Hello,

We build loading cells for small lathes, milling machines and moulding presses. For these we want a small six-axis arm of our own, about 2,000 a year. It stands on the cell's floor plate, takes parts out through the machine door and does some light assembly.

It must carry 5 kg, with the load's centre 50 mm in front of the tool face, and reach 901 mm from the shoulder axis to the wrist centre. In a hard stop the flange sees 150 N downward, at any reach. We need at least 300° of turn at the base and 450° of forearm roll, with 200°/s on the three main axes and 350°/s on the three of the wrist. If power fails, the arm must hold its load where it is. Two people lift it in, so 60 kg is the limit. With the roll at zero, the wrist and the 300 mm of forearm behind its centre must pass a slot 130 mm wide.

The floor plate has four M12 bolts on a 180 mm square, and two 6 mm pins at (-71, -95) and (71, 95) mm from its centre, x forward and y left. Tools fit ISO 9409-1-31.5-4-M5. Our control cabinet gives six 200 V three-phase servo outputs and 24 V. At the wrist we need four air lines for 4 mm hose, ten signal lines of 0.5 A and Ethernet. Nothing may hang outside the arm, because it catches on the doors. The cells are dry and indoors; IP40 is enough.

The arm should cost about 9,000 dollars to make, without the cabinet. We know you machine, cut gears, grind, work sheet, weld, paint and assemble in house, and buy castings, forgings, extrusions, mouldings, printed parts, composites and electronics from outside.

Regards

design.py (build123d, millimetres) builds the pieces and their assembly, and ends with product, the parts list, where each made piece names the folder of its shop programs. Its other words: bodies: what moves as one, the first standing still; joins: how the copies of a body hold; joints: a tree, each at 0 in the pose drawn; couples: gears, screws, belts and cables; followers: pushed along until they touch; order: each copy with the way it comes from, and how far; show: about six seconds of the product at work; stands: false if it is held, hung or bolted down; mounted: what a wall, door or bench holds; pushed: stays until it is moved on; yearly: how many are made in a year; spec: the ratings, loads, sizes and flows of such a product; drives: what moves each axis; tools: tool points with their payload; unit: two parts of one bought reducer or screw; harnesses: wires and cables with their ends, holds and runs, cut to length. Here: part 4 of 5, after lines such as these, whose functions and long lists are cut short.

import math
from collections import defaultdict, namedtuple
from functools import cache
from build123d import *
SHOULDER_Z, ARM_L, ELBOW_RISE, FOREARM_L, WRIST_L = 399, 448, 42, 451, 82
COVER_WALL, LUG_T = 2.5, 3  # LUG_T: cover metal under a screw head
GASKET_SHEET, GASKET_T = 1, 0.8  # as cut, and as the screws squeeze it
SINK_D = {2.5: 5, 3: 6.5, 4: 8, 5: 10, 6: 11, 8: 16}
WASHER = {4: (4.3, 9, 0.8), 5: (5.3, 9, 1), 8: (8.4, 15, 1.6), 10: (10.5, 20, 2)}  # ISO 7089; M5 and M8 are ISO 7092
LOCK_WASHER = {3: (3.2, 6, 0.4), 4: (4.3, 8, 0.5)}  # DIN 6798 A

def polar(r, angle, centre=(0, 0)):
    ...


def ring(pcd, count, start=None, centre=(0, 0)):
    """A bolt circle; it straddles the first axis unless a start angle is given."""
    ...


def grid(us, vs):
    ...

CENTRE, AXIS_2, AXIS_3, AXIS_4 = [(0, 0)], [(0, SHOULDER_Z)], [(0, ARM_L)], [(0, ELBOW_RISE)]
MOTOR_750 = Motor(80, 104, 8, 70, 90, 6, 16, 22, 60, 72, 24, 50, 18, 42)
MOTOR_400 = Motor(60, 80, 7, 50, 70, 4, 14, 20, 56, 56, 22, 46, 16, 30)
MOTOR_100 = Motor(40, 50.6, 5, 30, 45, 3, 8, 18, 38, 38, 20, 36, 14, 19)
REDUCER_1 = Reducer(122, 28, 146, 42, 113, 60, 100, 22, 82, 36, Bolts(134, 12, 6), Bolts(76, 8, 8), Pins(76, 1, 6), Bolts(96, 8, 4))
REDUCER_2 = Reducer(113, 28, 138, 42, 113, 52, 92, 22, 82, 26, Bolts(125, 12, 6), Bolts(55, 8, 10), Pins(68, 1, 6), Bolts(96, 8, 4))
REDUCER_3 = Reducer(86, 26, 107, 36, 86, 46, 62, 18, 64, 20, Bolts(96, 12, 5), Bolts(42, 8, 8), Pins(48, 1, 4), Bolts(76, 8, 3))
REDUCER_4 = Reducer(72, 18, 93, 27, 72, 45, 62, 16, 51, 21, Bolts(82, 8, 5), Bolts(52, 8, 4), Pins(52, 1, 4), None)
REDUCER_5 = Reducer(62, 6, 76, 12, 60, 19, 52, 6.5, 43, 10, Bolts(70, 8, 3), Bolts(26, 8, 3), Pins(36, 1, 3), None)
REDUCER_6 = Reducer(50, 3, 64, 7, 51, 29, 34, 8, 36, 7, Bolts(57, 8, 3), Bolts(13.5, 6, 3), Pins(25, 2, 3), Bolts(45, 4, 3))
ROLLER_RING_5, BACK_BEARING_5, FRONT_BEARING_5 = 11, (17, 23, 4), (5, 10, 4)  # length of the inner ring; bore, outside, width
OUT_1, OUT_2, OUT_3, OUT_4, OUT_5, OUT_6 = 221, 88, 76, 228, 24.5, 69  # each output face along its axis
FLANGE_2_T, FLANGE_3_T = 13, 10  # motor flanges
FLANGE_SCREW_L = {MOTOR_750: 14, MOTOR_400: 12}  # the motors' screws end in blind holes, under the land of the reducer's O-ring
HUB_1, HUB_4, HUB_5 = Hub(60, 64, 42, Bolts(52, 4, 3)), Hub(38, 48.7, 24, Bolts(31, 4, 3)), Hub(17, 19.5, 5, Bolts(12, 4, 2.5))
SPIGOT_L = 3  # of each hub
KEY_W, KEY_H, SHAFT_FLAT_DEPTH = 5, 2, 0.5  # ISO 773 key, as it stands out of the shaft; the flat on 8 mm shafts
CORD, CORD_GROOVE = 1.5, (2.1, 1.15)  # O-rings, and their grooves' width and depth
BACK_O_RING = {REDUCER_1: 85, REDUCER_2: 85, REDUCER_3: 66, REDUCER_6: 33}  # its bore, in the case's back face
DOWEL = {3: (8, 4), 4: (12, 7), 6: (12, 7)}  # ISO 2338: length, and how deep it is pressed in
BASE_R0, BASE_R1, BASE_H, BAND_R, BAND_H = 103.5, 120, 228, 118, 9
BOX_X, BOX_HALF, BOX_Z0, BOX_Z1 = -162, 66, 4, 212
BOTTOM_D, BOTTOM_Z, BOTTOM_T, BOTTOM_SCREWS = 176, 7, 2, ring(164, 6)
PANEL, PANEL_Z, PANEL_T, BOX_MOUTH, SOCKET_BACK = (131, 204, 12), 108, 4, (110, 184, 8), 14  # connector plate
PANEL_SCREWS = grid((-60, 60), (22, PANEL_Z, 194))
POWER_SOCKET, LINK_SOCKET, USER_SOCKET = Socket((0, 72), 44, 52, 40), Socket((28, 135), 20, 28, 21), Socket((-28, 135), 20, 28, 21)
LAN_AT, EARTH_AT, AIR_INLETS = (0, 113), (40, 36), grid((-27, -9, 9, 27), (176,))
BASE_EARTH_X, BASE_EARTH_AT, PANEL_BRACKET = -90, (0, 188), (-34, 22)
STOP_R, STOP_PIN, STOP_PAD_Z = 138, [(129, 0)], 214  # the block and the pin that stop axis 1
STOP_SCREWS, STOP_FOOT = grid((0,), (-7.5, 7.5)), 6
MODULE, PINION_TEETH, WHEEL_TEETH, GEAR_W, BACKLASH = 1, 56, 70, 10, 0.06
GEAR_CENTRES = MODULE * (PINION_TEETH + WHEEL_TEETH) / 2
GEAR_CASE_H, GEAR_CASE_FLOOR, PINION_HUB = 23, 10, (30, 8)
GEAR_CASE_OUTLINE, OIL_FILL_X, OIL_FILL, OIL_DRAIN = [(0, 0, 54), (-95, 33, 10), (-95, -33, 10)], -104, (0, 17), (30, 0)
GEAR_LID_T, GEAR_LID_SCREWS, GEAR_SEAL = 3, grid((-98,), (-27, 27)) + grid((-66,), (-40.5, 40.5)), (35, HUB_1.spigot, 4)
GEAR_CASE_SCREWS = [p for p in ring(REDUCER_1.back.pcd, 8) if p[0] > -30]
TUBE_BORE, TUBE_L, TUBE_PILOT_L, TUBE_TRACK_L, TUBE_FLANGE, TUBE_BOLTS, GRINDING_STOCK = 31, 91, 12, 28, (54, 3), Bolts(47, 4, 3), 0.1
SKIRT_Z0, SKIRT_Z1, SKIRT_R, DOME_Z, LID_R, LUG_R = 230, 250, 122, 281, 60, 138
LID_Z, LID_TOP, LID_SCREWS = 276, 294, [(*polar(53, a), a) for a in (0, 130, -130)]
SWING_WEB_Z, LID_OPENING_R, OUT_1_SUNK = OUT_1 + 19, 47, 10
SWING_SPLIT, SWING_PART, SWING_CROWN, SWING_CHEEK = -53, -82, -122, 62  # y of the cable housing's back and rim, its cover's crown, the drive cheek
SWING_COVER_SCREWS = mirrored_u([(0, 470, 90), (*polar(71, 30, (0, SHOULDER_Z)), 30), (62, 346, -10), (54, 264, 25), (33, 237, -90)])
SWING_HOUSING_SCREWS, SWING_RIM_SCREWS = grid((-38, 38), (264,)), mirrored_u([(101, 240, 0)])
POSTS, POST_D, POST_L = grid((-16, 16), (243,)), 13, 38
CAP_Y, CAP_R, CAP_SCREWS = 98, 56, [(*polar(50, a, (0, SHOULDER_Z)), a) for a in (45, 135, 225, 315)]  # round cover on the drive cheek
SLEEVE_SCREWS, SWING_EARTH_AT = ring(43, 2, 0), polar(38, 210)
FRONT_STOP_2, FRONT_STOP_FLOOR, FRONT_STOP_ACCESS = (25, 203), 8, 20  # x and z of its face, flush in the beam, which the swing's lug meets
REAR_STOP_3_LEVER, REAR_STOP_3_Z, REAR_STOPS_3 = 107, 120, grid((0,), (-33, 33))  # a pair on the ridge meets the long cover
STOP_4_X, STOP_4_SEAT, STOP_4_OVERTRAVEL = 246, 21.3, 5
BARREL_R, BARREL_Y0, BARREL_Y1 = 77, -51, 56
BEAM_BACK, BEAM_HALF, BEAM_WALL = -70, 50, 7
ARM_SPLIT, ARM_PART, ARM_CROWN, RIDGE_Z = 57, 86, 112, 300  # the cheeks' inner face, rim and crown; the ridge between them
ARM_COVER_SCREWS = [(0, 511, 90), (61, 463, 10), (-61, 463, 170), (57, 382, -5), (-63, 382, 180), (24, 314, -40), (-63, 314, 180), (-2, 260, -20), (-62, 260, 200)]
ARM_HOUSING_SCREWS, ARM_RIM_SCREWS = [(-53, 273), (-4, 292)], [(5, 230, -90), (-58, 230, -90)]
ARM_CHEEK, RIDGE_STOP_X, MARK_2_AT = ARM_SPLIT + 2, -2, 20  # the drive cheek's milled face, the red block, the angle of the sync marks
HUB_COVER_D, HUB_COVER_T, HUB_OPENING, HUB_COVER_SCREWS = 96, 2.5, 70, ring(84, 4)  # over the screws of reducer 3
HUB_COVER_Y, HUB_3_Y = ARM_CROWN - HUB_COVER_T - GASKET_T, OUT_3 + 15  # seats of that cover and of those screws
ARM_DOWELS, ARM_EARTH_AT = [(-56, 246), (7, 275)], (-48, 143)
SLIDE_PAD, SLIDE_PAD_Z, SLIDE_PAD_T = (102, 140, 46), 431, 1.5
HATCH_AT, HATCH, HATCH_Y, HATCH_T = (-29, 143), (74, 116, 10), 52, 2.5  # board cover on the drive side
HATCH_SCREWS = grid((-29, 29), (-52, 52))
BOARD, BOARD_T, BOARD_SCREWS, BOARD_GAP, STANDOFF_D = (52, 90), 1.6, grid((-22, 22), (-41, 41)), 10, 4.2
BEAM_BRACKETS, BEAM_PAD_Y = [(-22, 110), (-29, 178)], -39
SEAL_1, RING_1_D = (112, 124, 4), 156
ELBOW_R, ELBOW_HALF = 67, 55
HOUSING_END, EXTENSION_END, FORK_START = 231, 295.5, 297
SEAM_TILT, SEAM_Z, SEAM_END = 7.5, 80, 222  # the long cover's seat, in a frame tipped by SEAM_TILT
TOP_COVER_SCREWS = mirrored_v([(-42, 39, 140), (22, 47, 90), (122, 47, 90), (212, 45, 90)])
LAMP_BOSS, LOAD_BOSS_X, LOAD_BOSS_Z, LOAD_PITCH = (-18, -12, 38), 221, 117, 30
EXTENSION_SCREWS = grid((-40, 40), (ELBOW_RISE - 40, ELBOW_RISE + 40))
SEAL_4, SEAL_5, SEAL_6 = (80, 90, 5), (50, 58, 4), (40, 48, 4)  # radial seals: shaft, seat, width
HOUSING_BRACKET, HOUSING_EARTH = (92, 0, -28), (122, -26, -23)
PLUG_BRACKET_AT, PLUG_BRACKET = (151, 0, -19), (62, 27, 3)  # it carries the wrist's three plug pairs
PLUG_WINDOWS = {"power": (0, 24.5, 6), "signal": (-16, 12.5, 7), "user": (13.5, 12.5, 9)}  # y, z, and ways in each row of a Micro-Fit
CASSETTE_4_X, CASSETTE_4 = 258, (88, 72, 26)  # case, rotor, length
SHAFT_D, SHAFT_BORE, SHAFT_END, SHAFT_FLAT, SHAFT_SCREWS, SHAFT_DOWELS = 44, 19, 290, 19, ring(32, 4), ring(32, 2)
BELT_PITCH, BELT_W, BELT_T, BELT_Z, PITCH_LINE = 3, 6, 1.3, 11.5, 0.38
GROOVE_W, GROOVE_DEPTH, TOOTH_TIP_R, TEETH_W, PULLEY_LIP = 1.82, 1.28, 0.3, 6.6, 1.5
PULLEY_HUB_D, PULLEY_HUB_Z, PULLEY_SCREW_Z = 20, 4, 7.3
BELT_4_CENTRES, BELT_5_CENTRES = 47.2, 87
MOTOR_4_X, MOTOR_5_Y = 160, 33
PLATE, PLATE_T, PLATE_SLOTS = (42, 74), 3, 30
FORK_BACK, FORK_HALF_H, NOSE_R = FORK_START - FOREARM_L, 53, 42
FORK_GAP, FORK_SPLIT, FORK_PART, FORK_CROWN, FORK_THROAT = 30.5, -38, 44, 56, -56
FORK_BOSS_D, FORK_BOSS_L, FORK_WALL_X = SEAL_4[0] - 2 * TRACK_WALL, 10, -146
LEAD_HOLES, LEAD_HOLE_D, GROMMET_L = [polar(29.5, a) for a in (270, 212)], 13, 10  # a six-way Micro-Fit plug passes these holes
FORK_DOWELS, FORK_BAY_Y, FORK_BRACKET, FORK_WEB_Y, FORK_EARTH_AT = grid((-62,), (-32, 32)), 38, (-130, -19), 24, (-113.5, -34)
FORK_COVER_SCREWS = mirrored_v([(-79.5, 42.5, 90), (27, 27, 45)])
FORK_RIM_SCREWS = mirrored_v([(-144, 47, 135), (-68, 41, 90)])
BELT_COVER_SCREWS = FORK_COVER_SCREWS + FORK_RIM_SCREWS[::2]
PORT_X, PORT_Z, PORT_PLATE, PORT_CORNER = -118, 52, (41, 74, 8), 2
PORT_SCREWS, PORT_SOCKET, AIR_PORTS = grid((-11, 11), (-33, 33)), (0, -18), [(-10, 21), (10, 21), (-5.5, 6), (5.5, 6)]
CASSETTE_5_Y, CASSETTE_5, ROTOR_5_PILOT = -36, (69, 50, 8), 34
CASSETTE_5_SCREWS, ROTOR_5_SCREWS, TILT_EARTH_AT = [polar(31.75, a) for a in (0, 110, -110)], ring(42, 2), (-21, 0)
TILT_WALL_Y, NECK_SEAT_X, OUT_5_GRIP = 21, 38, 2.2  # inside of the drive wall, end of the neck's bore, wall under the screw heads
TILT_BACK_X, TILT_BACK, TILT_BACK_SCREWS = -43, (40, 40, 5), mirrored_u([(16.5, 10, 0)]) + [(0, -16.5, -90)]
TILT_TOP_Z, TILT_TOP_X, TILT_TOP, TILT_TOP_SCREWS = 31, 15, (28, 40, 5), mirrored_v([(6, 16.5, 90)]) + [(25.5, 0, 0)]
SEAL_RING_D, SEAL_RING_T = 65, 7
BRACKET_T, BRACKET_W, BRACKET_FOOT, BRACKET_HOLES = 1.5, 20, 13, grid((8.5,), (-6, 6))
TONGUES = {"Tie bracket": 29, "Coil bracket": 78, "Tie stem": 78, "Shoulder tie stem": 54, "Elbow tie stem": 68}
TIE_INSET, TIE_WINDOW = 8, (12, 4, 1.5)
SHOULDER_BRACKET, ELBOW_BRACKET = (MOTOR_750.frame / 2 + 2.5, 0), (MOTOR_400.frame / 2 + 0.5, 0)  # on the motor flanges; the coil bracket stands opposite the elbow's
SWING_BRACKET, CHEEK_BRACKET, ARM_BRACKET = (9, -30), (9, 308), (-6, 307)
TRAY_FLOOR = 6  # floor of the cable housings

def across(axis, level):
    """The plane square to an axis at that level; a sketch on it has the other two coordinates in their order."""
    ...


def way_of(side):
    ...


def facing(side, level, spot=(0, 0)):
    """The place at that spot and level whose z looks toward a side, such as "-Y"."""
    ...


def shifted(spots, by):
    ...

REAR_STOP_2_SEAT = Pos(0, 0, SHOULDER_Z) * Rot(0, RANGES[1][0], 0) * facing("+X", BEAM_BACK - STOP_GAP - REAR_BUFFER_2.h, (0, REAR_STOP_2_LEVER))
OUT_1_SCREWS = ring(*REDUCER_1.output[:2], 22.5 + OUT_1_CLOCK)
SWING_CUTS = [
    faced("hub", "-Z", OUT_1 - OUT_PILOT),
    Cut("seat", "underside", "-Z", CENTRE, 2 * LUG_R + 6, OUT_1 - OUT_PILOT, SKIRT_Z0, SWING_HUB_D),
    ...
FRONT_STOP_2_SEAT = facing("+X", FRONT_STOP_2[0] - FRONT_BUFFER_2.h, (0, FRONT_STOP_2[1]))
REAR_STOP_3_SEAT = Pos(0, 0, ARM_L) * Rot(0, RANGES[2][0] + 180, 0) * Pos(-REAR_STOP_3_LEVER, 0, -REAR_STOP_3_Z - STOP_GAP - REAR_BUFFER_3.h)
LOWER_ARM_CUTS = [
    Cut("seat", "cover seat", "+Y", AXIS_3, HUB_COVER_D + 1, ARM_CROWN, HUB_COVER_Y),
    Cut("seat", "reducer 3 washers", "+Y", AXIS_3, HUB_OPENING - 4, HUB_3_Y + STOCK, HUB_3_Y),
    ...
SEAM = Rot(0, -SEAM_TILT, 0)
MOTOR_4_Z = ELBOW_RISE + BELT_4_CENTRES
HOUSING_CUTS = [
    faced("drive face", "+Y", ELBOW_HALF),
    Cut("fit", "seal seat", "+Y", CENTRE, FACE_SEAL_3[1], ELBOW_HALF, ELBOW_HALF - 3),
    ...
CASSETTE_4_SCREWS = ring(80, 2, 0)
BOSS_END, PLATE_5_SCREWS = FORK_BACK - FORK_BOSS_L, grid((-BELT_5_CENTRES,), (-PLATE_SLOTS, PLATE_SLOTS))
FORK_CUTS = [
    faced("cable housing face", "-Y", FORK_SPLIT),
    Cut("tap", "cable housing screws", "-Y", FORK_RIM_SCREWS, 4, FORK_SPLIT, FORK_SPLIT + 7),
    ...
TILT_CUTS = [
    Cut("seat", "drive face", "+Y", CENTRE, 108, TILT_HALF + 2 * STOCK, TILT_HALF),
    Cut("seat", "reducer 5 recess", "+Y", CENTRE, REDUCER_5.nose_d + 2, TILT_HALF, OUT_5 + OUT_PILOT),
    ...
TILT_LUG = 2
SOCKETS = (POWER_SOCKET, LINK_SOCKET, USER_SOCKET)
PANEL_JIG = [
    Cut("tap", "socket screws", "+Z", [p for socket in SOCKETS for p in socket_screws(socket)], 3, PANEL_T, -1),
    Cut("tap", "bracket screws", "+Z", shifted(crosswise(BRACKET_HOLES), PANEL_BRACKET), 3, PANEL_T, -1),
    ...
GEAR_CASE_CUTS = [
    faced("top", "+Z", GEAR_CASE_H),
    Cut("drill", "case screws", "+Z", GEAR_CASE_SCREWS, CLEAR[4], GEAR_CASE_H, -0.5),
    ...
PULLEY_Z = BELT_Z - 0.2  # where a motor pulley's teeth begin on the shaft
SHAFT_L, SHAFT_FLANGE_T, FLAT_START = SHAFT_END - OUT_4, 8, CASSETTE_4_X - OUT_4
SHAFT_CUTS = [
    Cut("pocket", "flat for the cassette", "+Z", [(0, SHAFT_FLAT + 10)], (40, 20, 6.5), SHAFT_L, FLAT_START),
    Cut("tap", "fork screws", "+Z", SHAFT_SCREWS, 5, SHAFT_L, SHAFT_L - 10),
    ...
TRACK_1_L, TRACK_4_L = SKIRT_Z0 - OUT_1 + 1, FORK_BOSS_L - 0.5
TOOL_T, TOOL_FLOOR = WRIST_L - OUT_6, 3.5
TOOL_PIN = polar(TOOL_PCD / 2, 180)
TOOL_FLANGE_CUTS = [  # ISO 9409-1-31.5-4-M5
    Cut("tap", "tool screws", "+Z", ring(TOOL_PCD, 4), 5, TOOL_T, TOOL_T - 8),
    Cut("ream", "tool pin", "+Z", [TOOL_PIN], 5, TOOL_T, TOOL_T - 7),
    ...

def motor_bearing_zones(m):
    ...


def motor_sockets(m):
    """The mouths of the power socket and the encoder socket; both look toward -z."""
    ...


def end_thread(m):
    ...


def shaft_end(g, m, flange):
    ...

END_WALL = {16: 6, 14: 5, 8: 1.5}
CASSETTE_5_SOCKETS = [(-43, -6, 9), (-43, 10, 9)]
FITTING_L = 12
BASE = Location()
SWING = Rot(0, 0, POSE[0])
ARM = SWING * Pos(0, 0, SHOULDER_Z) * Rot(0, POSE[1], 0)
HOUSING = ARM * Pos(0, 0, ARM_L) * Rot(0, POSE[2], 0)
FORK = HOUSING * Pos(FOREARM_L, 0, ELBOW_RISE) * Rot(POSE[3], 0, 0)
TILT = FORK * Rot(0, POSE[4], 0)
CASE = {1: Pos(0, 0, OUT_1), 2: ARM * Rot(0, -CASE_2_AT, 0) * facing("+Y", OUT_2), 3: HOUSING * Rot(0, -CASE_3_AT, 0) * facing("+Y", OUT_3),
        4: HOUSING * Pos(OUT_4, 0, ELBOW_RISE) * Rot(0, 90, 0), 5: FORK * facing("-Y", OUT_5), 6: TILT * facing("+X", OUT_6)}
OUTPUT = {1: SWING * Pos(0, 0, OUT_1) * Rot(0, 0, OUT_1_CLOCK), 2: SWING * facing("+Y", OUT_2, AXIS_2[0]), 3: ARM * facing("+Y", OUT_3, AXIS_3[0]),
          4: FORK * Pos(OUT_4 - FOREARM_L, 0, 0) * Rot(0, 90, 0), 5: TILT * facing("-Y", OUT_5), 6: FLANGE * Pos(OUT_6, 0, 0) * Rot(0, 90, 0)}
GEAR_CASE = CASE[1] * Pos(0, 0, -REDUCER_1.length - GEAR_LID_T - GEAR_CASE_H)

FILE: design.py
MOTOR = {1: GEAR_CASE * Pos(-GEAR_CENTRES, 0, 0) * Rot(0, 0, -90), 2: CASE[2] * Pos(0, 0, -REDUCER_2.length - FLANGE_2_T), 3: CASE[3] * Pos(0, 0, -REDUCER_3.length - FLANGE_3_T),
         4: HOUSING * Pos(MOTOR_4_X, 0, MOTOR_4_Z) * Rot(0, 90, 0), 5: FORK * facing("+Y", MOTOR_5_Y, (-BELT_5_CENTRES, 0)), 6: CASE[6] * Pos(0, 0, -REDUCER_6.length)}
ROTOR_1 = MOTOR[1] * Rot(0, 0, 180 / PINION_TEETH)
PANEL_BACK = facing("+X", BOX_X - GASKET_T - PANEL_T)
BOARD_COVER = ARM * facing("-Y", HATCH_Y + GASKET_T + HATCH_T, HATCH_AT)
HUB_COVER = ARM * facing("+Y", HUB_COVER_Y, AXIS_3[0])
CASSETTE_4_AT, CASSETTE_5_AT = HOUSING * facing("+X", CASSETTE_4_X, AXIS_4[0]), FORK * facing("-Y", CASSETTE_5_Y)
STOP_RING_AT, GROMMET_AT = FORK * facing("-X", CASSETTE_4_X - 0.5 - FOREARM_L), FORK * facing("+X", FORK_WALL_X - 1 - GROMMET_L)

LINKS = ("base", "swing", "lower arm", "housing", "fork", "tilt", "flange")
CARRIER = {1: "base", 2: "lower arm", 3: "housing", 4: "housing", 5: "fork", 6: "tilt"}  # the link that carries each drive
DRIVEN = {1: "swing", 2: "swing", 3: "lower arm", 4: "fork", 5: "tilt", 6: "flange"}  # the link on its output flange
WATTS = {1: 750, 2: 750, 3: 400, 4: 100, 5: 100, 6: 100}
MOTORS = {750: MOTOR_750, 400: MOTOR_400, 100: MOTOR_100}
REDUCERS = dict(enumerate((REDUCER_1, REDUCER_2, REDUCER_3, REDUCER_4, REDUCER_5, REDUCER_6), 1))
HUBS = {1: HUB_1, 4: HUB_4, 5: HUB_5}
WAVE = {n: f"wave {n}" if n in HUBS else f"rotor {n}" for n in CARRIER}

PLACES, BODIES, JOINS, TAGS, BRACKETS, EARTHS = defaultdict(list), defaultdict(list), [], {}, {}, {}


def point(frame, *at):
    return [round(v, 3) for v in (frame * Pos(*at)).position]


def heading(frame, way):
    way = way_of(way) if isinstance(way, str) else Vector(*way).normalized()
    return [round(v, 6) for v in (frame * Pos(way)).position - frame.position]


def copies(piece, body, *places, tag=None):
    """Enters copies of a piece on a body, and gives their names."""
    names = [f"{piece}-{len(PLACES[piece]) + k + 1}" for k in range(len(places))]
    PLACES[piece] += places
    BODIES[body] += names
    TAGS[tag] = names[0]
    return names


def step(names, frame, side, travel=60):
    return {"put": names, "from": heading(frame, side), "travel": travel}


def put(piece, body, place, side="+Z", travel=60, tag=None):
    return step(copies(piece, body, place, tag=tag), place, side, travel)


def screwed(d, length, body, frame, side, level, spots, kind="Screw", travel=None):
    """Screws whose heads bear at that level and look toward that side."""
    return step(copies(f"{kind} M{d}x{length}", body, *(frame * facing(side, level, spot) for spot in spots)), frame, side, travel or length + 12)


def washered(d, length, body, frame, side, level, spots, travel=None):
    washers = copies(f"Washer M{d}", body, *(frame * facing(side, level, spot) for spot in spots))
    return [step(washers, frame, side, travel or 15), screwed(d, length, body, frame, side, level + WASHER[d][2] * float(side[0] + "1"), spots, travel=travel)]


def serrated(d, body, place):
    return put("Earth lock washer" + " M3" * (d == 3), body, place, travel=20)


def bonded(d, length, body, frame, side, level, spots, kind="Screw"):
    """A cover's screws; under the first, a serrated washer bites through the paint and earths the cover."""
    first = frame * facing(side, level, spots[0])
    return [serrated(d, body, first), screwed(d, length, body, first, "+Z", LOCK_WASHER[d][2], CENTRE, kind), screwed(d, length, body, frame, side, level, spots[1:], kind)]


def joined(how, seat, fitting):
    JOINS.extend([name, f"{seat}-1", how] for name in fitting["put"])
    return fitting


def dowelled(piece, body, frame, cuts, longer=0):
    """A piece, and the dowels that are pressed into its tight holes."""
    steps = [{"put": copies(piece, body, frame)}]
    for cut in cuts:
        if cut.kind == "ream" and cut.size < (d := round(cut.size)):
            length, depth = DOWEL[d]
            pins = copies(f"Dowel {d}x{length + longer}", body, *(frame * facing(cut.side, cut.top, spot) * Pos(0, 0, -depth) for spot in cut.spots))
            steps.append(joined("press", piece, step(pins, frame, cut.side, 40)))
    return steps


def sealed(bore, body, face):
    """An O-ring in a groove of the face that lies on z = 0 and looks toward -z."""
    return put(f"O-ring {bore}", body, face * Pos(0, 0, CORD_GROOVE[1] / 2), "-Z", 30)


def back_sealed(n):
    return sealed(BACK_O_RING[REDUCERS[n]], CARRIER[n], CASE[n] * Pos(0, 0, -REDUCERS[n].length))


def lined_well(n, piece, frame, centre, cheek):
    """The plate for the face seal's lip is glued into the drive cheek."""
    return joined("glue", piece, put(f"Axis {n} wear plate", DRIVEN[n], frame * facing("+Y", cheek, centre), "-Z", 30))


def motor(n):
    name, m, at = f"{WATTS[n]} W", MOTORS[WATTS[n]], MOTOR[n]
    return [*copies(f"{name} stator", CARRIER[n], at, tag=f"stator {n}"), *copies(f"{name} rotor", f"rotor {n}", ROTOR_1 if n == 1 else at, tag=f"rotor {n}"),
            *copies(f"{name} bearing", CARRIER[n], *(at * Pos(0, 0, zone[0]) for zone in motor_bearing_zones(m))),
            *copies(f"{name} brake", CARRIER[n], at), *copies(f"{name} encoder", CARRIER[n], at, tag=f"encoder {n}")]


def motor_screws(n, length):
    m = MOTORS[WATTS[n]]
    return screwed(m.screw, length, CARRIER[n], MOTOR[n], "-Z", -m.flange, ring(m.pcd, 4))


def reducer(n):
    return [*copies(f"Reducer {n} case", CARRIER[n], CASE[n]), *copies(f"Reducer {n} crossed rollers", CARRIER[n], CASE[n]),
            *copies(f"Reducer {n} flexspline", DRIVEN[n], OUTPUT[n]), *copies(f"Reducer {n} wave generator", WAVE[n], CASE[n])]


def mounting_screws(n, length):
    g = REDUCERS[n]
    return screwed(g.mount.screw, length, CARRIER[n], CASE[n], "+Z", -g.nose, ring(*g.mount[:2]))


def bumper(body, place):
    moulded = {"group": f"{body} stop", "steps": [{"put": copies("Stop core", body, place)}, put("Stop block", body, place)]}  # the two leave the mould as one
    return [moulded, step([f"@{body} stop"], place, "+Z"), screwed(6, 20, body, place, "+Z", STOP_FOOT, STOP_SCREWS)]


def earthed(body, place, tag):
    EARTHS[tag] = place
    return [serrated(4, body, place), put("Earth screw M4x6", body, place * Pos(0, 0, LOCK_WASHER[4][2]), travel=20, tag=tag)]


def end_screw(n, length, flange):
    m = MOTORS[WATTS[n]]
    return screwed(end_thread(m).size, length, WAVE[n], CASE[n], "+Z", shaft_end(REDUCERS[n], m, flange) + END_WALL[m.shaft], CENTRE, travel=70)


def grease_cap(n):
    return joined("press", f"Reducer {n} flexspline", put(f"End cap {REDUCERS[n].bore}", DRIVEN[n], OUTPUT[n] * Pos(0, 0, -0.3), travel=20))


def bracket(piece, body, place, tag):
    BRACKETS[tag] = place
    return [put(piece, body, place, travel=40, tag=tag), screwed(3, 6, body, place, "+Z", BRACKET_T, BRACKET_HOLES)]


def belt_motor(n):
    """A 100 W motor on its plate, with its pulley."""
    return {"group": f"motor {n}", "steps": [
        {"put": copies("Motor plate", CARRIER[n], MOTOR[n])}, step(motor(n), MOTOR[n], "-Z"), motor_screws(n, 8),
        put("Motor pulley", f"rotor {n}", MOTOR[n] * Pos(0, 0, PULLEY_Z), tag=f"pulley {n}"),
        screwed(3, 6, f"rotor {n}", MOTOR[n], "+X", MOTOR_100.shaft / 2 - SHAFT_FLAT_DEPTH + 6, [(0, PULLEY_SCREW_Z)], "Set screw")]}


def on_hub(n, lip=0):
    return CASE[n] * facing("-Z", -HUBS[n].depth - lip)


def closed(cover, gasket, body, frame, side, seat, d, length, screws, lining=None, wired=True):
    """A gasket, its cover and their screws; a lining goes into the cover on the bench."""
    out = float(side[0] + "1")
    under = across(side, seat + GASKET_T * (side == "+Y")).location
    lid = [{"group": cover.lower(), "steps": [{"put": copies(cover, body, frame)}, lining]}, step([f"@{cover.lower()}"], frame, side)] if lining else [put(cover, body, frame, side)]
    fixing = d, length, body, frame, side, seat + out * (GASKET_T + LUG_T), screws
    return [step(copies(gasket, body, frame * under), frame, side), *lid, *(bonded(*fixing) if wired else [screwed(*fixing)])]


# Screws in the drives are of class 12.9; those that bear on aluminium or go into it are tightened as 8.8.
# Every screw but those with a serrated washer goes in with medium thread locker; seal lips, O-rings and the stop ring are greased.
ORDER = [
    # axis 1
    {"put": copies("Base", "base", BASE)}, *earthed("base", facing("-X", BASE_EARTH_X, BASE_EARTH_AT), "base_earth"),
    {"group": "gear 1", "steps": [
        {"put": reducer(1)}, back_sealed(1),
        put("Gear wheel", "wave 1", CASE[1] * Pos(0, 0, -HUB_1.depth - GEAR_W), "-Z"),
        screwed(3, 12, "wave 1", on_hub(1), "+Z", GEAR_W - 3.5, ring(*HUB_1.bolts[:2])),
        joined("press", "Gear wheel", put("Gear wheel seal", "wave 1", on_hub(1, SPIGOT_L), travel=20))]},
    step(["@gear 1"], BASE, "+Z", 120), mounting_screws(1, 25),
    {"group": "motor 1", "steps": [
        *dowelled("Gear case", "base", GEAR_CASE, GEAR_CASE_CUTS, longer=4), sealed(MOTOR_750.pilot, "base", MOTOR[1]),
        put("Oil plug", "base", GEAR_CASE * facing("-Z", 0, OIL_DRAIN), travel=20), put("Oil plug", "base", GEAR_CASE * facing("-X", OIL_FILL_X, OIL_FILL), travel=20),
        {"group": "pinion", "steps": [
            {"put": motor(1)}, put("Pinion", "rotor 1", ROTOR_1 * Pos(0, 0, MOTOR_750.shaft_l - GEAR_W)),
            screwed(4, 6, "rotor 1", ROTOR_1, "+Y", MOTOR_750.shaft / 2 + 5.99, [(0, MOTOR_750.shaft_l - GEAR_W - PINION_HUB[1] / 2)], "Set screw")]},
        step(["@pinion"], BASE, "-Z"), motor_screws(1, 20),
        put("Gear case seal", "base", GEAR_CASE, "-Z", 20),
        put("Gear lid", "base", GEAR_CASE * Pos(0, 0, GEAR_CASE_H)), screwed(3, 8, "base", GEAR_CASE, "+Z", GEAR_CASE_H + GEAR_LID_T, GEAR_LID_SCREWS)]},
    {"put": ["@motor 1"], "path": [[0, 0, -15], [-240, 0, 0]]},
    screwed(4, 35, "base", GEAR_CASE, "-Z", 0, GEAR_CASE_SCREWS),
    sealed(REDUCER_1.bore, "swing", OUTPUT[1] * facing("-Z", 0)), put("Centre tube", "swing", OUTPUT[1], travel=120),
    screwed(TUBE_BOLTS.screw, 8, "swing", OUTPUT[1], "+Z", TUBE_FLANGE[1], ring(*TUBE_BOLTS[:2])),
    *bumper("base", Pos(-STOP_R, 0, STOP_PAD_Z) * Rot(0, 0, 90)),
    put("Axis 1 sealing ring", "base", Pos(0, 0, BASE_H - SEAL_1[2])), put("Axis 1 seal", "base", Pos(0, 0, BASE_H - SEAL_1[2])),
    {"group": "swing", "steps": [
        *dowelled("Swing", "swing", SWING, SWING_CUTS), screwed(10, 10, "swing", SWING, "-Z", SKIRT_Z0, STOP_PIN, "Black screw"),
        joined("press", "Swing", put("Axis 1 seal track", "swing", SWING * Pos(0, 0, SKIRT_Z0 - TRACK_1_L), "-Z")),
        lined_well(2, "Swing", SWING, AXIS_2[0], SWING_CHEEK), put("Axis 2 rear buffer", "swing", SWING * REAR_STOP_2_SEAT, travel=30)]},
    step(["@swing"], SWING, "+Z"), *washered(8, 25, "swing", SWING, "+Z", SWING_WEB_Z - OUT_1_SUNK, OUT_1_SCREWS),
    put("Cable sleeve", "swing", SWING * Pos(0, 0, SWING_WEB_Z), travel=170), screwed(3, 8, "swing", SWING, "+Z", SWING_WEB_Z, SLEEVE_SCREWS),
    *bracket("Tie bracket", "swing", SWING * Pos(*SWING_BRACKET, SWING_WEB_Z), "swing"), *earthed("swing", SWING * Pos(*SWING_EARTH_AT, SWING_WEB_Z), "swing_earth"),

    # axis 2
    {"group": "lower arm", "steps": [
        *dowelled("Lower arm", "lower arm", ARM, LOWER_ARM_CUTS), *earthed("lower arm", ARM * facing("+Y", BEAM_PAD_Y + 2, ARM_EARTH_AT) * Rot(0, 0, 180), "arm_earth"),
        *bracket("Tie bracket", "lower arm", ARM * facing("+Y", BEAM_PAD_Y, BEAM_BRACKETS[0]), "low"),
        *bracket("Tie bracket", "lower arm", ARM * facing("+Y", BEAM_PAD_Y, BEAM_BRACKETS[1]), "high"),
        {"group": "drive 2", "steps": [
            {"put": reducer(2)}, back_sealed(2), put("Axis 2 motor flange", "lower arm", MOTOR[2], "-Z"),
            screwed(4, 16, "lower arm", MOTOR[2], "-Z", 4.5, ring(*REDUCER_2.back[:2]), "Black screw"),
            sealed(MOTOR_750.pilot, "lower arm", MOTOR[2]), step(motor(2), MOTOR[2], "-Z"), motor_screws(2, FLANGE_SCREW_L[MOTOR_750]), end_screw(2, 16, FLANGE_2_T), grease_cap(2)]},
        step(["@drive 2"], ARM, "+Y", 170), mounting_screws(2, 25),
        put("Axis 2 face seal", "lower arm", ARM * facing("+Y", BARREL_Y1)),
        *bracket("Shoulder tie stem", "lower arm", MOTOR[2] * facing("-Z", 0, SHOULDER_BRACKET), "shoulder"),
        put("Axis 2 sealing ring", "lower arm", ARM * facing("-Y", BARREL_Y0 + 5)),
        lined_well(3, "Lower arm", ARM, AXIS_3[0], ARM_CHEEK), *bumper("lower arm", ARM * Pos(RIDGE_STOP_X, 0, RIDGE_Z)),
        step(copies("Axis 3 rear buffer", "lower arm", *(ARM * REAR_STOP_3_SEAT * Pos(*p) for p in REAR_STOPS_3)), ARM * REAR_STOP_3_SEAT, "+Z", 30),
        put("Axis 2 front buffer", "lower arm", ARM * FRONT_STOP_2_SEAT), put("Nut M8", "lower arm", ARM * FRONT_STOP_2_SEAT * facing("-Z", -FRONT_STOP_FLOOR), travel=80),
        joined("press", "Lower arm", put(f"End cap {FRONT_STOP_ACCESS}", "lower arm", ARM * facing("-X", BEAM_BACK + 0.3, (0, FRONT_STOP_2[1])), travel=20))]},
    step(["@lower arm"], SWING, "-Y", 220),
    *washered(10, 25, "swing", OUTPUT[2], "+Z", CAP_Y - OUT_2, ring(*REDUCER_2.output[:2])),

    # axis 3, and the reducer of axis 4
    {"group": "elbow", "steps": [
        *dowelled("Elbow housing", "housing", HOUSING, HOUSING_CUTS), *earthed("housing", HOUSING * Pos(HOUSING_EARTH) * Rot(0, 0, 90), "elbow_earth"),
        *bracket("Plug bracket", "housing", HOUSING * Pos(PLUG_BRACKET_AT), "plugs"),
        *bracket("Tie bracket", "housing", HOUSING * Pos(HOUSING_BRACKET) * Rot(0, 0, 90), "forearm"),
        {"group": "drive 3", "steps": [
            {"put": reducer(3)}, back_sealed(3), put("Axis 3 motor flange", "housing", MOTOR[3], "-Z"),
            screwed(3, 12, "housing", MOTOR[3], "-Z", 3.5, ring(*REDUCER_3.back[:2])),
            sealed(MOTOR_400.pilot, "housing", MOTOR[3]), step(motor(3), MOTOR[3], "-Z"), motor_screws(3, FLANGE_SCREW_L[MOTOR_400]), end_screw(3, 12, FLANGE_3_T), grease_cap(3)]},
        step(["@drive 3"], HOUSING, "+Y", 160), mounting_screws(3, 20),
        put("Axis 3 face seal", "housing", HOUSING * facing("+Y", ELBOW_HALF - 3)),
        *bracket("Elbow tie stem", "housing", MOTOR[3] * facing("-Z", 0, ELBOW_BRACKET), "elbow"),
        *bracket("Coil bracket", "housing", MOTOR[3] * Rot(0, 0, 180) * facing("-Z", 0, ELBOW_BRACKET), "coil"),
        put("Axis 3 sealing ring", "housing", HOUSING * facing("-Y", 5 - ELBOW_HALF)),
        {"group": "gear 4", "steps": [
            {"put": reducer(4)}, put("Axis 4 pulley", "wave 4", on_hub(4, PULLEY_LIP)),
            screwed(3, 12, "wave 4", on_hub(4, PULLEY_LIP), "+Z", TEETH_W, ring(*HUB_4.bolts[:2]))]},
        step(["@gear 4"], HOUSING, "+X", 90), mounting_screws(4, 20),
        {"group": "shaft", "steps": [
            *dowelled("Axis 4 shaft", "fork", OUTPUT[4], SHAFT_CUTS), put("Hose sleeve", "fork", OUTPUT[4], "-Z")]},
        step(["@shaft"], HOUSING, "+X", 90), screwed(4, 16, "fork", OUTPUT[4], "+Z", SHAFT_FLANGE_T, ring(*REDUCER_4.output[:2])),
        screwed(6, 10, "fork", OUTPUT[4], "+Y", STOP_4_SEAT, [(0, STOP_4_X - OUT_4)], "Black screw")]},
    step(["@elbow"], ARM, "-Y", 170), *washered(8, 25, "lower arm", OUTPUT[3], "+Z", HUB_3_Y - OUT_3, ring(*REDUCER_3.output[:2])),

    # extension, motor 4 and fork
    put("Extension", "housing", HOUSING, "+X", 90), screwed(6, 30, "housing", HOUSING, "+X", HOUSING_END + 18, EXTENSION_SCREWS, travel=90),
    put("Axis 4 stop ring", "stop ring", STOP_RING_AT, "-Z"),
    step(copies("Axis 4 cassette", "housing", CASSETTE_4_AT) + copies("Axis 4 cassette rotor", "fork", FORK * facing("+X", CASSETTE_4_X - FOREARM_L) * Rot(0, 0, -90)), HOUSING, "+X"),
    screwed(3, 10, "housing", CASSETTE_4_AT, "+Z", 4, CASSETTE_4_SCREWS, travel=60),
    belt_motor(4), step(["@motor 4"], HOUSING, "+Z"),
    {"put": copies("Axis 4 belt", "housing", MOTOR[4] * Pos(0, 0, BELT_Z)), "in_place": "wound"},  # an endless belt, laid over its pulleys while the motor is slid in
    *washered(4, 12, "housing", MOTOR[4], "-Z", 0, grid((0,), (-PLATE_SLOTS, PLATE_SLOTS))),
    put("Axis 4 seal", "housing", HOUSING * facing("-X", EXTENSION_END, AXIS_4[0]), "-Z"),
    {"group": "fork", "steps": [
        *dowelled("Fork", "fork", FORK, FORK_CUTS), joined("press", "Fork", put("Hose grommet", "fork", GROMMET_AT, "-Z", 30)),
        joined("press", "Fork", put("Axis 4 seal track", "fork", FORK * facing("+X", FORK_BACK - TRACK_4_L), "-Z"))]},
    step(["@fork"], FORK, "+X"), *washered(5, 20, "fork", FORK, "+X", FORK_WALL_X - 3, SHAFT_SCREWS, travel=130),
    joined("press", "Fork", step(copies(f"End cap {SINK_D[5]}", "fork", *(FORK * facing("+X", FORK_THROAT - 0.6, p) for p in SHAFT_SCREWS)), FORK, "+X", 20)),
    *bracket("Tie stem", "fork", FORK * facing("-Y", FORK_BAY_Y, FORK_BRACKET) * Rot(0, 0, -90), "fork"),
    *earthed("fork", FORK * facing("-Y", FORK_WEB_Y, FORK_EARTH_AT) * Rot(0, 0, 90), "fork_earth"),

    # axes 5 and 6
    {"group": "tilt unit", "steps": [
        *dowelled("Tilt housing", "tilt", TILT, TILT_CUTS),
        {"group": "gear 5", "steps": [
            {"put": reducer(5) + copies("Reducer 5 back bearing", "fork", CASE[5] * Pos(0, 0, -REDUCER_5.length))
             + copies("Reducer 5 front bearing", "tilt", OUTPUT[5] * Pos(0, 0, -REDUCER_5.out_t - FRONT_BEARING_5[2]))}, grease_cap(5)]},
        step(["@gear 5"], TILT, "+Y"), screwed(3, 6, "tilt", OUTPUT[5], "+Z", OUT_5_GRIP, ring(*REDUCER_5.output[:2]), "Button screw", travel=70),
        put("Axis 5 pulley", "wave 5", on_hub(5, TEETH_W) * Rot(180, 0, 0), "-Z"),
        screwed(2.5, 10, "wave 5", on_hub(5), "+Z", TEETH_W + PULLEY_LIP - 3, ring(*HUB_5.bolts[:2])),
        {"group": "drive 6", "steps": [{"put": reducer(6)}, back_sealed(6), step(motor(6), MOTOR[6], "-Z"), motor_screws(6, 12), end_screw(6, 8, 0), grease_cap(6)]},
        step(["@drive 6"], TILT, "+X", 120),
        put("Seal ring", "tilt", CASE[6] * Pos(0, 0, -REDUCER_6.nose)),
        screwed(3, 20, "tilt", CASE[6], "+Z", SEAL_RING_T - REDUCER_6.nose, ring(*REDUCER_6.mount[:2]), "Black screw"),
        put("Axis 6 seal", "tilt", CASE[6] * facing("-Z", SEAL_RING_T - REDUCER_6.nose), "-Z"),
        {"group": "tool flange", "steps": [
            *dowelled("Tool flange", "flange", OUTPUT[6], TOOL_FLANGE_CUTS), put("Dowel 5x16", "flange", OUTPUT[6] * Pos(*TOOL_PIN, TOOL_T - 7))]},
        step(["@tool flange"], OUTPUT[6], "+Z"), screwed(3, 8, "flange", OUTPUT[6], "+Z", TOOL_FLOOR, ring(*REDUCER_6.output[:2]))]},
    step(["@tilt unit"], FORK, "-Y", 120), screwed(3, 10, "fork", FORK, "+Y", FORK_PART - 3, ring(*REDUCER_5.mount[:2])),
    belt_motor(5), step(["@motor 5"], FORK, "+Y", 100),
    {"put": copies("Axis 5 belt", "fork", MOTOR[5] * Pos(0, 0, BELT_Z)), "in_place": "wound"},  # an endless belt, laid over its pulleys while the motor is slid in
    *washered(4, 12, "fork", FORK, "+Y", MOTOR_5_Y + PLATE_T, PLATE_5_SCREWS),

    # the cable side
    {"group": "swing cable housing", "steps": [
        {"put": copies("Swing cable housing", "swing", SWING)}, put("Axis 2 seal", "swing", SWING * facing("-Y", SWING_SPLIT, AXIS_2[0]), "-Z"),
        *bracket("Tie bracket", "swing", SWING * facing("-Y", SWING_SPLIT - TRAY_FLOOR, CHEEK_BRACKET), "cheek"),
        step(copies("Transport post", "swing", *(SWING * facing("-Y", SWING_PART, p) for p in POSTS)), SWING, "-Y")]},
    step(["@swing cable housing"], SWING, "-Y"),
    screwed(5, 16, "swing", SWING, "-Y", SWING_SPLIT - TRAY_FLOOR, SWING_HOUSING_SCREWS), screwed(5, 16, "swing", SWING, "-Y", SWING_SPLIT - 8, SWING_RIM_SCREWS),
    {"group": "arm cable housing", "steps": [
        {"put": copies("Arm cable housing", "lower arm", ARM)}, put("Axis 3 seal", "lower arm", ARM * facing("-Y", -ARM_SPLIT, AXIS_3[0]), "-Z"),
        *bracket("Tie bracket", "lower arm", ARM * facing("-Y", -ARM_SPLIT - TRAY_FLOOR, ARM_BRACKET), "arm")]},
    step(["@arm cable housing"], ARM, "-Y"),
    screwed(5, 16, "lower arm", ARM, "-Y", -ARM_SPLIT - TRAY_FLOOR, ARM_HOUSING_SCREWS), screwed(5, 12, "lower arm", ARM, "-Y", -ARM_SPLIT - 4, ARM_RIM_SCREWS),
    put("Wrist cable housing", "fork", FORK, "-Y"), screwed(4, 12, "fork", FORK, "-Y", -FORK_PART, FORK_RIM_SCREWS),
    put("Axis 5 seal", "fork", CASSETTE_5_AT * Pos(0, 0, -SEAL_5[2])),
    step(copies("Axis 5 cassette", "fork", CASSETTE_5_AT) + copies("Axis 5 cassette rotor", "tilt", TILT * facing("-Y", CASSETTE_5_Y)), FORK, "-Y"),
    screwed(2.5, 12, "fork", CASSETTE_5_AT, "+Z", CASSETTE_5[2], CASSETTE_5_SCREWS), screwed(3, 16, "tilt", TILT, "-Y", 3 - FORK_PART, ROTOR_5_SCREWS),
    serrated(3, "tilt", TILT * facing("-Y", 3 - FORK_PART, TILT_EARTH_AT)), screwed(3, 16, "tilt", TILT, "-Y", 3 - FORK_PART - LOCK_WASHER[3][2], [TILT_EARTH_AT], "Earth screw"),

    # sockets and board
    {"group": "port plate", "steps": [
        {"put": copies("Port plate", "fork", FORK * Pos(PORT_X, 0, PORT_Z))},
        step(copies("Air fitting", "fork", *(FORK * facing("-Z", PORT_Z, p) for p in shifted(AIR_PORTS, (PORT_X, 0)))), FORK, "-Z", 20),
        step(copies("Air plug", "fork", *(FORK * Pos(*p, PORT_Z + PORT_PLATE[2]) for p in shifted(AIR_PORTS, (PORT_X, 0)))), FORK, "+Z", 20),
        put("User socket", "fork", FORK * Pos(PORT_X, PORT_SOCKET[1], PORT_Z + PORT_PLATE[2]))]},
    step(["@port plate"], FORK, "+Z"), screwed(3, 12, "fork", FORK, "+Z", PORT_Z + PORT_PLATE[2], shifted(PORT_SCREWS, (PORT_X, 0))),
    put("Connector gasket", "base", PANEL_BACK * Pos(0, 0, PANEL_T), "-Z"),
    {"group": "connector plate", "steps": [
        {"put": copies("Connector plate", "base", PANEL_BACK)},
        put("Power socket", "base", PANEL_BACK * facing("-Z", 0, POWER_SOCKET.at)),
        step(copies("Signal socket", "base", *(PANEL_BACK * facing("-Z", 0, s.at) for s in SOCKETS[1:])), BASE, "-X"),
        screwed(3, 6, "base", PANEL_BACK, "-Z", -2.5, PANEL_JIG[0].spots),
        put("Ethernet socket", "base", PANEL_BACK * facing("-Z", 0, LAN_AT)),
        step(copies("Air union", "base", *(PANEL_BACK * facing("-Z", 0, p) for p in AIR_INLETS)), BASE, "-X"),
        *earthed("base", PANEL_BACK * Pos(*EARTH_AT, PANEL_T), "plate_earth"),
        *bracket("Tie stem", "base", PANEL_BACK * Pos(*PANEL_BRACKET, PANEL_T) * Rot(0, 0, 90), "floor")]},
    step(["@connector plate"], BASE, "-X"), screwed(4, 12, "base", PANEL_BACK, "-Z", 0, PANEL_SCREWS),
    put("Board gasket", "lower arm", BOARD_COVER * Pos(0, 0, HATCH_T), "-Z"),
    {"group": "board", "steps": [
        {"put": copies("Board cover", "lower arm", BOARD_COVER)},
        joined("press", "Board cover", step(copies("Standoff", "lower arm", *(BOARD_COVER * Pos(*p) for p in BOARD_SCREWS)), BOARD_COVER, "-Z", 20)),
        put("Encoder board", "lower arm", BOARD_COVER * Pos(0, 0, BOARD_GAP)), screwed(3, 6, "lower arm", BOARD_COVER, "+Z", BOARD_GAP + BOARD_T, BOARD_SCREWS)]},
    step(["@board"], ARM, "+Y"), *bonded(4, 8, "lower arm", BOARD_COVER, "-Z", 0, HATCH_SCREWS, "Button screw"),

    # covers; the lid slides in under the barrel, and its screws take an angled key
    *({"put": copies(piece, "swing", place), "path": [[0, 0, 16], [170, 0, 0]]} for piece, place in (("Lid gasket", SWING * Pos(0, 0, LID_Z)), ("Swing lid", SWING))),
    *bonded(3, 10, "swing", SWING, "+Z", LID_Z + GASKET_T + LUG_T, LID_SCREWS),
    put("Tilt top cover", "tilt", TILT, "+Z", 20), screwed(2.5, 6, "tilt", TILT, "+Z", TILT_TOP_Z + TILT_LUG, TILT_TOP_SCREWS),
    put("Tilt back cover", "tilt", TILT, "-X", 40), screwed(2.5, 6, "tilt", TILT, "-X", TILT_BACK_X - TILT_LUG, TILT_BACK_SCREWS),
    *closed("Wrist belt cover", "Wrist belt gasket", "fork", FORK, "+Y", FORK_PART, 3, 8, BELT_COVER_SCREWS, wired=False),
    *closed("Wrist cable cover", "Wrist cable gasket", "fork", FORK, "-Y", -FORK_PART, 3, 8, FORK_COVER_SCREWS),
    *closed("Housing cover", "Housing gasket", "housing", HOUSING * SEAM, "+Z", SEAM_Z, 4, 12, TOP_COVER_SCREWS),
    put("Tie saddle", "housing", HOUSING * Pos(LOAD_BOSS_X, 0, LOAD_BOSS_Z)), screwed(4, 8, "housing", HOUSING, "+Z", LOAD_BOSS_Z + 2, [(LOAD_BOSS_X, 0)], "Button screw"),
    put("Arm cover gasket", "lower arm", HUB_COVER), put("Arm cover", "lower arm", HUB_COVER * Pos(0, 0, GASKET_T)),
    screwed(4, 10, "lower arm", HUB_COVER, "+Z", GASKET_T + HUB_COVER_T, HUB_COVER_SCREWS, "Button screw"),
    *closed("Arm cable cover", "Arm gasket", "lower arm", ARM, "-Y", -ARM_PART, 4, 12, ARM_COVER_SCREWS,
            put("Slide pad", "lower arm", ARM * Pos(0, COVER_WALL - ARM_CROWN, SLIDE_PAD_Z) * Rot(-90, 0, 0))),
    *closed("Swing cover", "Swing gasket", "swing", SWING, "+Y", CAP_Y, 4, 10, CAP_SCREWS, wired=False),
    *closed("Swing cable cover", "Swing cable gasket", "swing", SWING, "-Y", SWING_PART, 4, 12, SWING_COVER_SCREWS),
    put("Bottom gasket", "base", Pos(0, 0, BOTTOM_Z - GASKET_T), "-Z"), put("Bottom cover", "base", Pos(0, 0, BOTTOM_Z - GASKET_T - BOTTOM_T), "-Z"),
    screwed(4, 8, "base", BASE, "-Z", BOTTOM_Z - GASKET_T - BOTTOM_T, BOTTOM_SCREWS, "Button screw"),
]

# ---------------------------------------------------------------- wiring
# The controller has its own cabinet; its two-channel stop circuit cuts the motor rail and the brake rail, so that the brakes close.
# Motor rail: 200 V three-phase from six servo amplifiers, by the power socket: 4 A to motors 1 and 2, 2.6 A to motor 3, 1 A to motors 4 to 6.
# The amplifiers limit the peaks to what the reducers bear: 9 A on axes 1 and 2, 5.6 A on axis 3, 3 A on axis 4, 1.6 A on axes 5 and 6.
# Brake rail: 24 V from the controller's brake outputs, by the power socket: 0.4 A to each brake, in its motor's plug.
# Logic rail: 24 V, 0.2 A from the controller, by the first signal socket, to J7 of the encoder board and its 0.5 A fuse, with the RS-485 link.
# Encoder rail: 5 V, 0.35 A from the board's converter and 3.6 V from its cell, by J1 to J6, each with an RS-485 pair, to encoders 1 to 6.
# Earth: connector plate, base, swing, lower arm, elbow housing and fork have a wire and a screw each. Two AWG18 wires and the cassettes' wide tracks
# carry it into the wrist; the tilt housing is screwed to the earth bush of its cassette. That is under 0.06 ohm from the power socket.
# Screens: each has a way of its own in every plug and cassette, and is earthed at the board or the connector plate.
# For the tool: ten lines of 0.5 A, as five screened pairs, from the second signal socket, Ethernet and four air hoses, to the port plate, whose ports are plugged until a tool is fitted.
# Cassettes carry the lines across axes 4 and 5, power and signals on separate circuits with an earthed screen between them.
PHASE_WIRE = {750: ("AWG20", 4), 400: ("AWG22", 2.6), 100: ("AWG26", 1)}
MOTOR_PLUG = {750: "Mini-Fit 2x3", 400: "Micro-Fit 2x3", 100: "Micro-Fit 2x3"}  # both series are for 600 V
BUNDLE_R, WRIST_BUNDLE_R, LEAD_R = 8, 5, 2.8


def end(copy, by, frame, at, out, row=None, **more):
    return {"on": copy, "by": by, "at": point(frame, *at), "out": heading(frame, out), **({"row": heading(frame, row)} if row else {}), **more}


def motor_plugs(n):
    m = MOTORS[WATTS[n]]
    on, (power, signal) = TAGS[f"{'encoder' if m is MOTOR_100 else 'stator'} {n}"], motor_sockets(m)
    return [end(on, by, MOTOR[n], at, "-Z", "+X", keyed="by a numbered sleeve") for by, at in ((MOTOR_PLUG[WATTS[n]], power), ("JST GH 6", signal))]


def board_plug(n):
    return {"board": "Encoder board-1", "ref": f"J{n}", "keyed": "by a numbered sleeve and the length of its branch"}


def tie(tag, side=-1, r=BUNDLE_R, drop=3):
    """The bundle lies on one side of a bracket's tongue: along a stem, across the others."""
    stem, tongue = "stem" in TAGS[tag], TONGUES[TAGS[tag].split("-")[0]]
    at = (BRACKET_T / 2 + side * (BRACKET_T / 2 + r), 0, tongue - (TIE_INSET if stem else drop))
    return {"tie": TAGS[tag], "at": point(BRACKETS[tag], *at), "along": heading(BRACKETS[tag], "+Z" if stem else "+Y")}


def ring_end(tag, **more):
    return end(TAGS[tag], "ring M4", EARTHS[tag], (0, 0, LOCK_WASHER[4][2]), "+Y", "+Z", **more)


def run(frame, *via, cover=None):
    via = [point(frame, *item) if isinstance(item, tuple) else item for item in via]
    return {"via": via, "cover": cover} if cover else via


def motor_lines(n, earth=None):
    size, amps = PHASE_WIRE[WATTS[n]]
    return [(f"U{n}", size, "red", amps), (f"V{n}", size, "white", amps), (f"W{n}", size, "black", amps), ("PE", earth or size, "green-yellow", 0),
            (f"BRAKE{n}", "AWG26", "orange", 0.4), ("BRAKE_0V", "AWG26", "blue", 0.4)]


def signal_lines(amps, *nets):
    return [(net, "AWG28", colour, amps) for net, colour in nets]


def data_lines(n):
    return signal_lines(0.03, (f"A{n}", "blue"), (f"B{n}", "white")) + DRAIN


DRAIN, EARTH_WIRE = signal_lines(0, ("SCREEN", "green")), "AWG18"
ENCODER_SUPPLY, LINK_SUPPLY = signal_lines(0.06, ("+5V", "red"), ("GND", "black"), ("VBAT", "brown")), signal_lines(0.2, ("+24V", "red"), ("GND", "black"))
USER_LINES = signal_lines(0.5, *((f"USER{k}", colour) for k, colour in enumerate(("white", "brown", "red", "yellow", "grey", "blue", "white", "brown", "red", "yellow"), 1)))
USER_CABLES = {0: USER_LINES[:6] + DRAIN, 7: USER_LINES[6:] + DRAIN}  # three pairs and two, by the ways that lie before each in a plug
LAN_LINES = signal_lines(0.02, ("TD+", "yellow"), ("TD-", "orange"), ("RD+", "white"), ("RD-", "blue")) + DRAIN
LAN_PINS = (1, 3, 2, 4, 5)  # IEC 61076-2-101, D-coded; the fifth way is the shell
EARTH_LINE, WRIST_LINES = [("PE", EARTH_WIRE, "green-yellow", 0)], motor_lines(5, EARTH_WIRE) + motor_lines(6, EARTH_WIRE)


def wires(lines, one, other, pin=1, other_pin=1):
    return [[net, f"{one}.{pin + k}", f"{other}.{other_pin + k}", f"{size} PTFE flex 600 V {colour}", amps] for k, (net, size, colour, amps) in enumerate(lines)]


def screened(lines, one, other, pin=1, other_pin=1, pins=None, d=2.4):
    """The last line is the screen's drain wire."""
    return {"kind": f"{len(lines)}x{0.08 if d > 2 else 0.05} screened robot cable, twisted pairs", "d": d, "from": one, "to": other,
            "cores": [[net, str(pins[k] if pins else pin + k), str(other_pin + k), colour, amps] for k, (net, _, colour, amps) in enumerate(lines)]}


def user_cables(one, other, pin=1, sizes=(2.7, 2.4)):
    return [screened(lines, one, other, pin + k, 1 + k, d=d) for (k, lines), d in zip(USER_CABLES.items(), sizes)]


def inline(kind, out, mates):
    y, z, ways = PLUG_WINDOWS[kind]
    return end("Plug bracket-1", f"Micro-Fit 2x{ways}", BRACKETS["plugs"], (BRACKET_T / 2, y, z), out, "+Y", mates=mates)


def cassette_lead(copy, frame, at, out, row):
    return end(copy, "lead", frame, at, out, row, pitch=0.3)


def cassette_harness(kind, y, length, via, **lines):
    return {"name": f"Cassette {kind}", "after": "Axis 4 cassette-1", "runs": [run(HOUSING, "lead", length, *via, "plug", cover="twisted")], **lines,
            "ends": {"lead": cassette_lead("Axis 4 cassette-1", HOUSING, (CASSETTE_4_X, y, 2.5), "-X", "+Y"), "plug": inline(kind, "+X", f"Manipulator.wrist_{kind}")}}


BASE_LOOP = [(-30, -55, 28), (30, -62, 28), (70, -20, 28), (62, 38, 30), (20, 55, 34), (-2, 25, 50), (0, 0, 95)]  # it shares the turn of axis 1 with the stretch in the sleeve
# Over axis 3 the harness lies in 1.6 loose turns round the motor's tail, and winds up to 2.3 like a clock spring
ELBOW_COIL = [(38, -98, 383), *((x, max(6 * k - 104, -99), z) for k in range(8) for x, z in [polar(min(64 - 3 * k, 49), 60 * k, AXIS_3[0])])]
HOSE_LOOP = [(62, 10, -2), (84, 30, 30), (62, 26, 80), (20, 8, 96), (-14, -16, 78), (10, -18, 48), (70, -4, 42)]  # behind motor 4; the hoses twist along it and through the shaft
ROTOR_4_X = CASSETTE_4_X + CASSETTE_4[2] - FOREARM_L
LINK_EARTHS = [tag for tag in EARTHS if tag != "fork_earth"]
HARNESSES = [
    {"name": "Manipulator", "after": "Axis 5 cassette-1",
     "ends": {
         "power": end("Connector plate-1", "M23 42", PANEL_BACK, (*POWER_SOCKET.at, SOCKET_BACK), "+Z", drawn="Power socket-1"),
         "link": end("Connector plate-1", "M17 12", PANEL_BACK, (*LINK_SOCKET.at, SOCKET_BACK), "+Z", drawn="Signal socket-1", keyed="insert at 0 degrees"),
         "user": end("Connector plate-1", "M17 12", PANEL_BACK, (*USER_SOCKET.at, SOCKET_BACK), "+Z", drawn="Signal socket-2", keyed="insert at 20 degrees"),
         "lan": end("Connector plate-1", "M12 5", PANEL_BACK, (*LAN_AT, SOCKET_BACK), "+Z", drawn="Ethernet socket-1"),
         **{tag: ring_end(tag) for tag in LINK_EARTHS},
         **{f"inlet{k}": end(f"Air union-{k}", "fitting", PANEL_BACK, (*p, SOCKET_BACK), "+Z") for k, p in enumerate(AIR_INLETS, 1)},
         **{f"outlet{k}": end(f"Air fitting-{k}", "fitting", FORK, (PORT_X + x, y, PORT_Z - FITTING_L), "-Z") for k, (x, y) in enumerate(AIR_PORTS, 1)},
         **{f"{kind}{n}": plug for n in (1, 3, 4) for kind, plug in zip("me", motor_plugs(n))}, "m2": motor_plugs(2)[0],
         **{f"j{n}": board_plug(n) for n in (1, 3, 4, 5, 6, 7)},
         **{f"wrist_{kind}": inline(kind, "-X", f"Cassette {kind}.plug") for kind in PLUG_WINDOWS}},
     "holds": {
         "air": {"at": [-122, -36, 105], "along": [0, 0, 1]},
         **{tag: tie(tag, 1) for tag in ("floor", "shoulder", "coil", "elbow")}, **{tag: tie(tag) for tag in ("cheek", "low", "high", "arm")},
         "swing": tie("swing", drop=6), "forearm": tie("forearm", r=WRIST_BUNDLE_R),
         "hoses": {"by": "Hose grommet-1", "at": point(GROMMET_AT, 0, 0, GROMMET_L / 2), "along": heading(FORK, "+X"), "after": "@port plate"}},  # the slack is drawn back as the plate goes down
     "runs": [
         ["power", 100, "floor"], run(BASE, "power", 95, (-128, 18, 62), "m1"), ["e1", 80, "floor"],
         ["power", 60, "plate_earth"], run(BASE, "power", 148, (-130, 14, 100), (-114, 8, 160), "base_earth"), ["swing", 70, "swing_earth"], ["high", 70, "arm_earth"], ["elbow", 118, "elbow_earth"],
         run(BASE, "link", 149, (-134, 20, 100), (-124, -18, 48), "floor"), run(BASE, "user", 142, (-134, -28, 90), (-122, -32, 44), "floor"),
         run(BASE, "lan", 134, (-130, -18, 85), (-122, -28, 46), "floor"), *([f"inlet{k}", 80 + 9 * k, "air"] for k in (1, 2, 3, 4)), ["air", 92, "floor"],
         run(BASE, "floor", 570, *BASE_LOOP, (0, 0, 130), (0, 3, 232), "swing", 85, "cheek", cover="braid"),
         run(SWING, "cheek", 212, (0, -100, 380), (-8, -98, 425), "shoulder", 85, "low", 70, "high", cover="braid"),
         run(ARM, "shoulder", 140, (-25, -20, 54), (-52, -32, 30), (-50, -44, 5), "m2"), run(ARM, "shoulder", 145, (-8, -5, 62), "j1"), run(ARM, "shoulder", 150, (-18, -5, 62), "j7"),
         *([f"j{n}", 140 - 7 * n, "high"] for n in (3, 4, 5, 6)),
         run(ARM, "high", 166, (-33, -30, 248), (-28, -60, 268), "arm", 580, *ELBOW_COIL, "coil", 142, (-42, -55, 432), (-8, -55, 404), "elbow", 88, "forearm", cover="braid"),
         run(HOUSING, "elbow", 122, (34, -22, 40), (14, -32, 54), (-12, -47, 44), "m3"), run(HOUSING, "elbow", 134, (38, -22, 38), (33, -34, 52), (18, -50, 43), (-2, -50, 35), "e3"),
         run(HOUSING, "elbow", 126, (44, -12, 45), (58, 6, 85), "m4"), run(HOUSING, "elbow", 132, (44, -20, 45), (55, -5, 87), "e4"),
         *(["forearm", 58, f"wrist_{kind}"] for kind in PLUG_WINDOWS),
         run(HOUSING, "elbow", 600, *HOSE_LOOP, (160, 0, ELBOW_RISE), (280, 0, ELBOW_RISE), "hoses", cover="braid"),
         *(["hoses", length, f"outlet{k}"] for k, length in enumerate((60, 73, 58, 66), 1))],
     "wires": [*(wire for n in (1, 2, 3, 4) for wire in wires(motor_lines(n), "power", f"m{n}", 6 * n - 5)), *wires(WRIST_LINES, "power", "wrist_power", 25),
               *(wire for pin, tag in enumerate(LINK_EARTHS, 37) for wire in wires(EARTH_LINE, "power", tag, pin))],
     "cables": [screened(LINK_SUPPLY + data_lines(7), "link", "j7"), *(screened(ENCODER_SUPPLY + data_lines(n), f"j{n}", f"e{n}") for n in (1, 3, 4)),
                *(screened(ENCODER_SUPPLY + data_lines(n), f"j{n}", "wrist_signal", 1, pin) for n, pin in ((5, 1), (6, 8))), screened(LAN_LINES, "lan", "wrist_user", 1, 13, LAN_PINS),
                *user_cables("user", "wrist_user"),
                *({"kind": "PU hose", "d": 4, "from": f"inlet{k}", "to": f"outlet{k}"} for k in (1, 2, 3, 4))]},
    {"name": "Encoder 2", "after": "Axis 2 sealing ring-1", "ends": {"j2": board_plug(2), "e2": motor_plugs(2)[1]}, "holds": {"low": tie("low", 1, 1.5)},
     "runs": [run(ARM, "j2", 108, (-6, 12, 148), "low", 150, (-25, -22, 75), (-50, -32, 50), (-48, -44, 22), "e2")], "cables": [screened(ENCODER_SUPPLY + data_lines(2), "j2", "e2")]},
    cassette_harness("power", 0, 106, [(225, 0, -10), (188, 0, -8)], wires=wires(WRIST_LINES, "lead", "plug")),
    cassette_harness("signal", -9, 103, [(225, -10, -9), (188, -11, -9)], cables=[screened(ENCODER_SUPPLY + data_lines(n), "lead", "plug", pin, pin) for n, pin in ((5, 1), (6, 8))]),
    cassette_harness("user", 9, 103, [(225, 10, -9), (188, 11, -9)], cables=[*user_cables("lead", "plug"), screened(LAN_LINES, "lead", "plug", 13, 13)]),

    {"name": "Fork power", "after": "Axis 5 cassette-1",
     "ends": {"lead": cassette_lead("Axis 4 cassette rotor-1", FORK, (ROTOR_4_X, *LEAD_HOLES[0]), "+X", "+Y"), "m5": motor_plugs(5)[0], "earth": ring_end("fork_earth", after=TAGS["fork_earth"]),
              "cassette": end("Axis 5 cassette-1", MOTOR_PLUG[100], CASSETTE_5_AT, CASSETTE_5_SOCKETS[0], "-X", "+Y", keyed="by a numbered sleeve")},
     "holds": {"fork": tie("fork", 1, LEAD_R)},
     "runs": [["lead", 62, "fork"], ["fork", 64, "m5"], ["lead", 58, "earth"], run(FORK, "fork", 92, (-85, -48, -17), "cassette")],
     "wires": wires(WRIST_LINES[:6], "lead", "m5") + wires(WRIST_LINES[6:], "lead", "cassette", 7) + wires(EARTH_LINE, "lead", "earth", 13)},
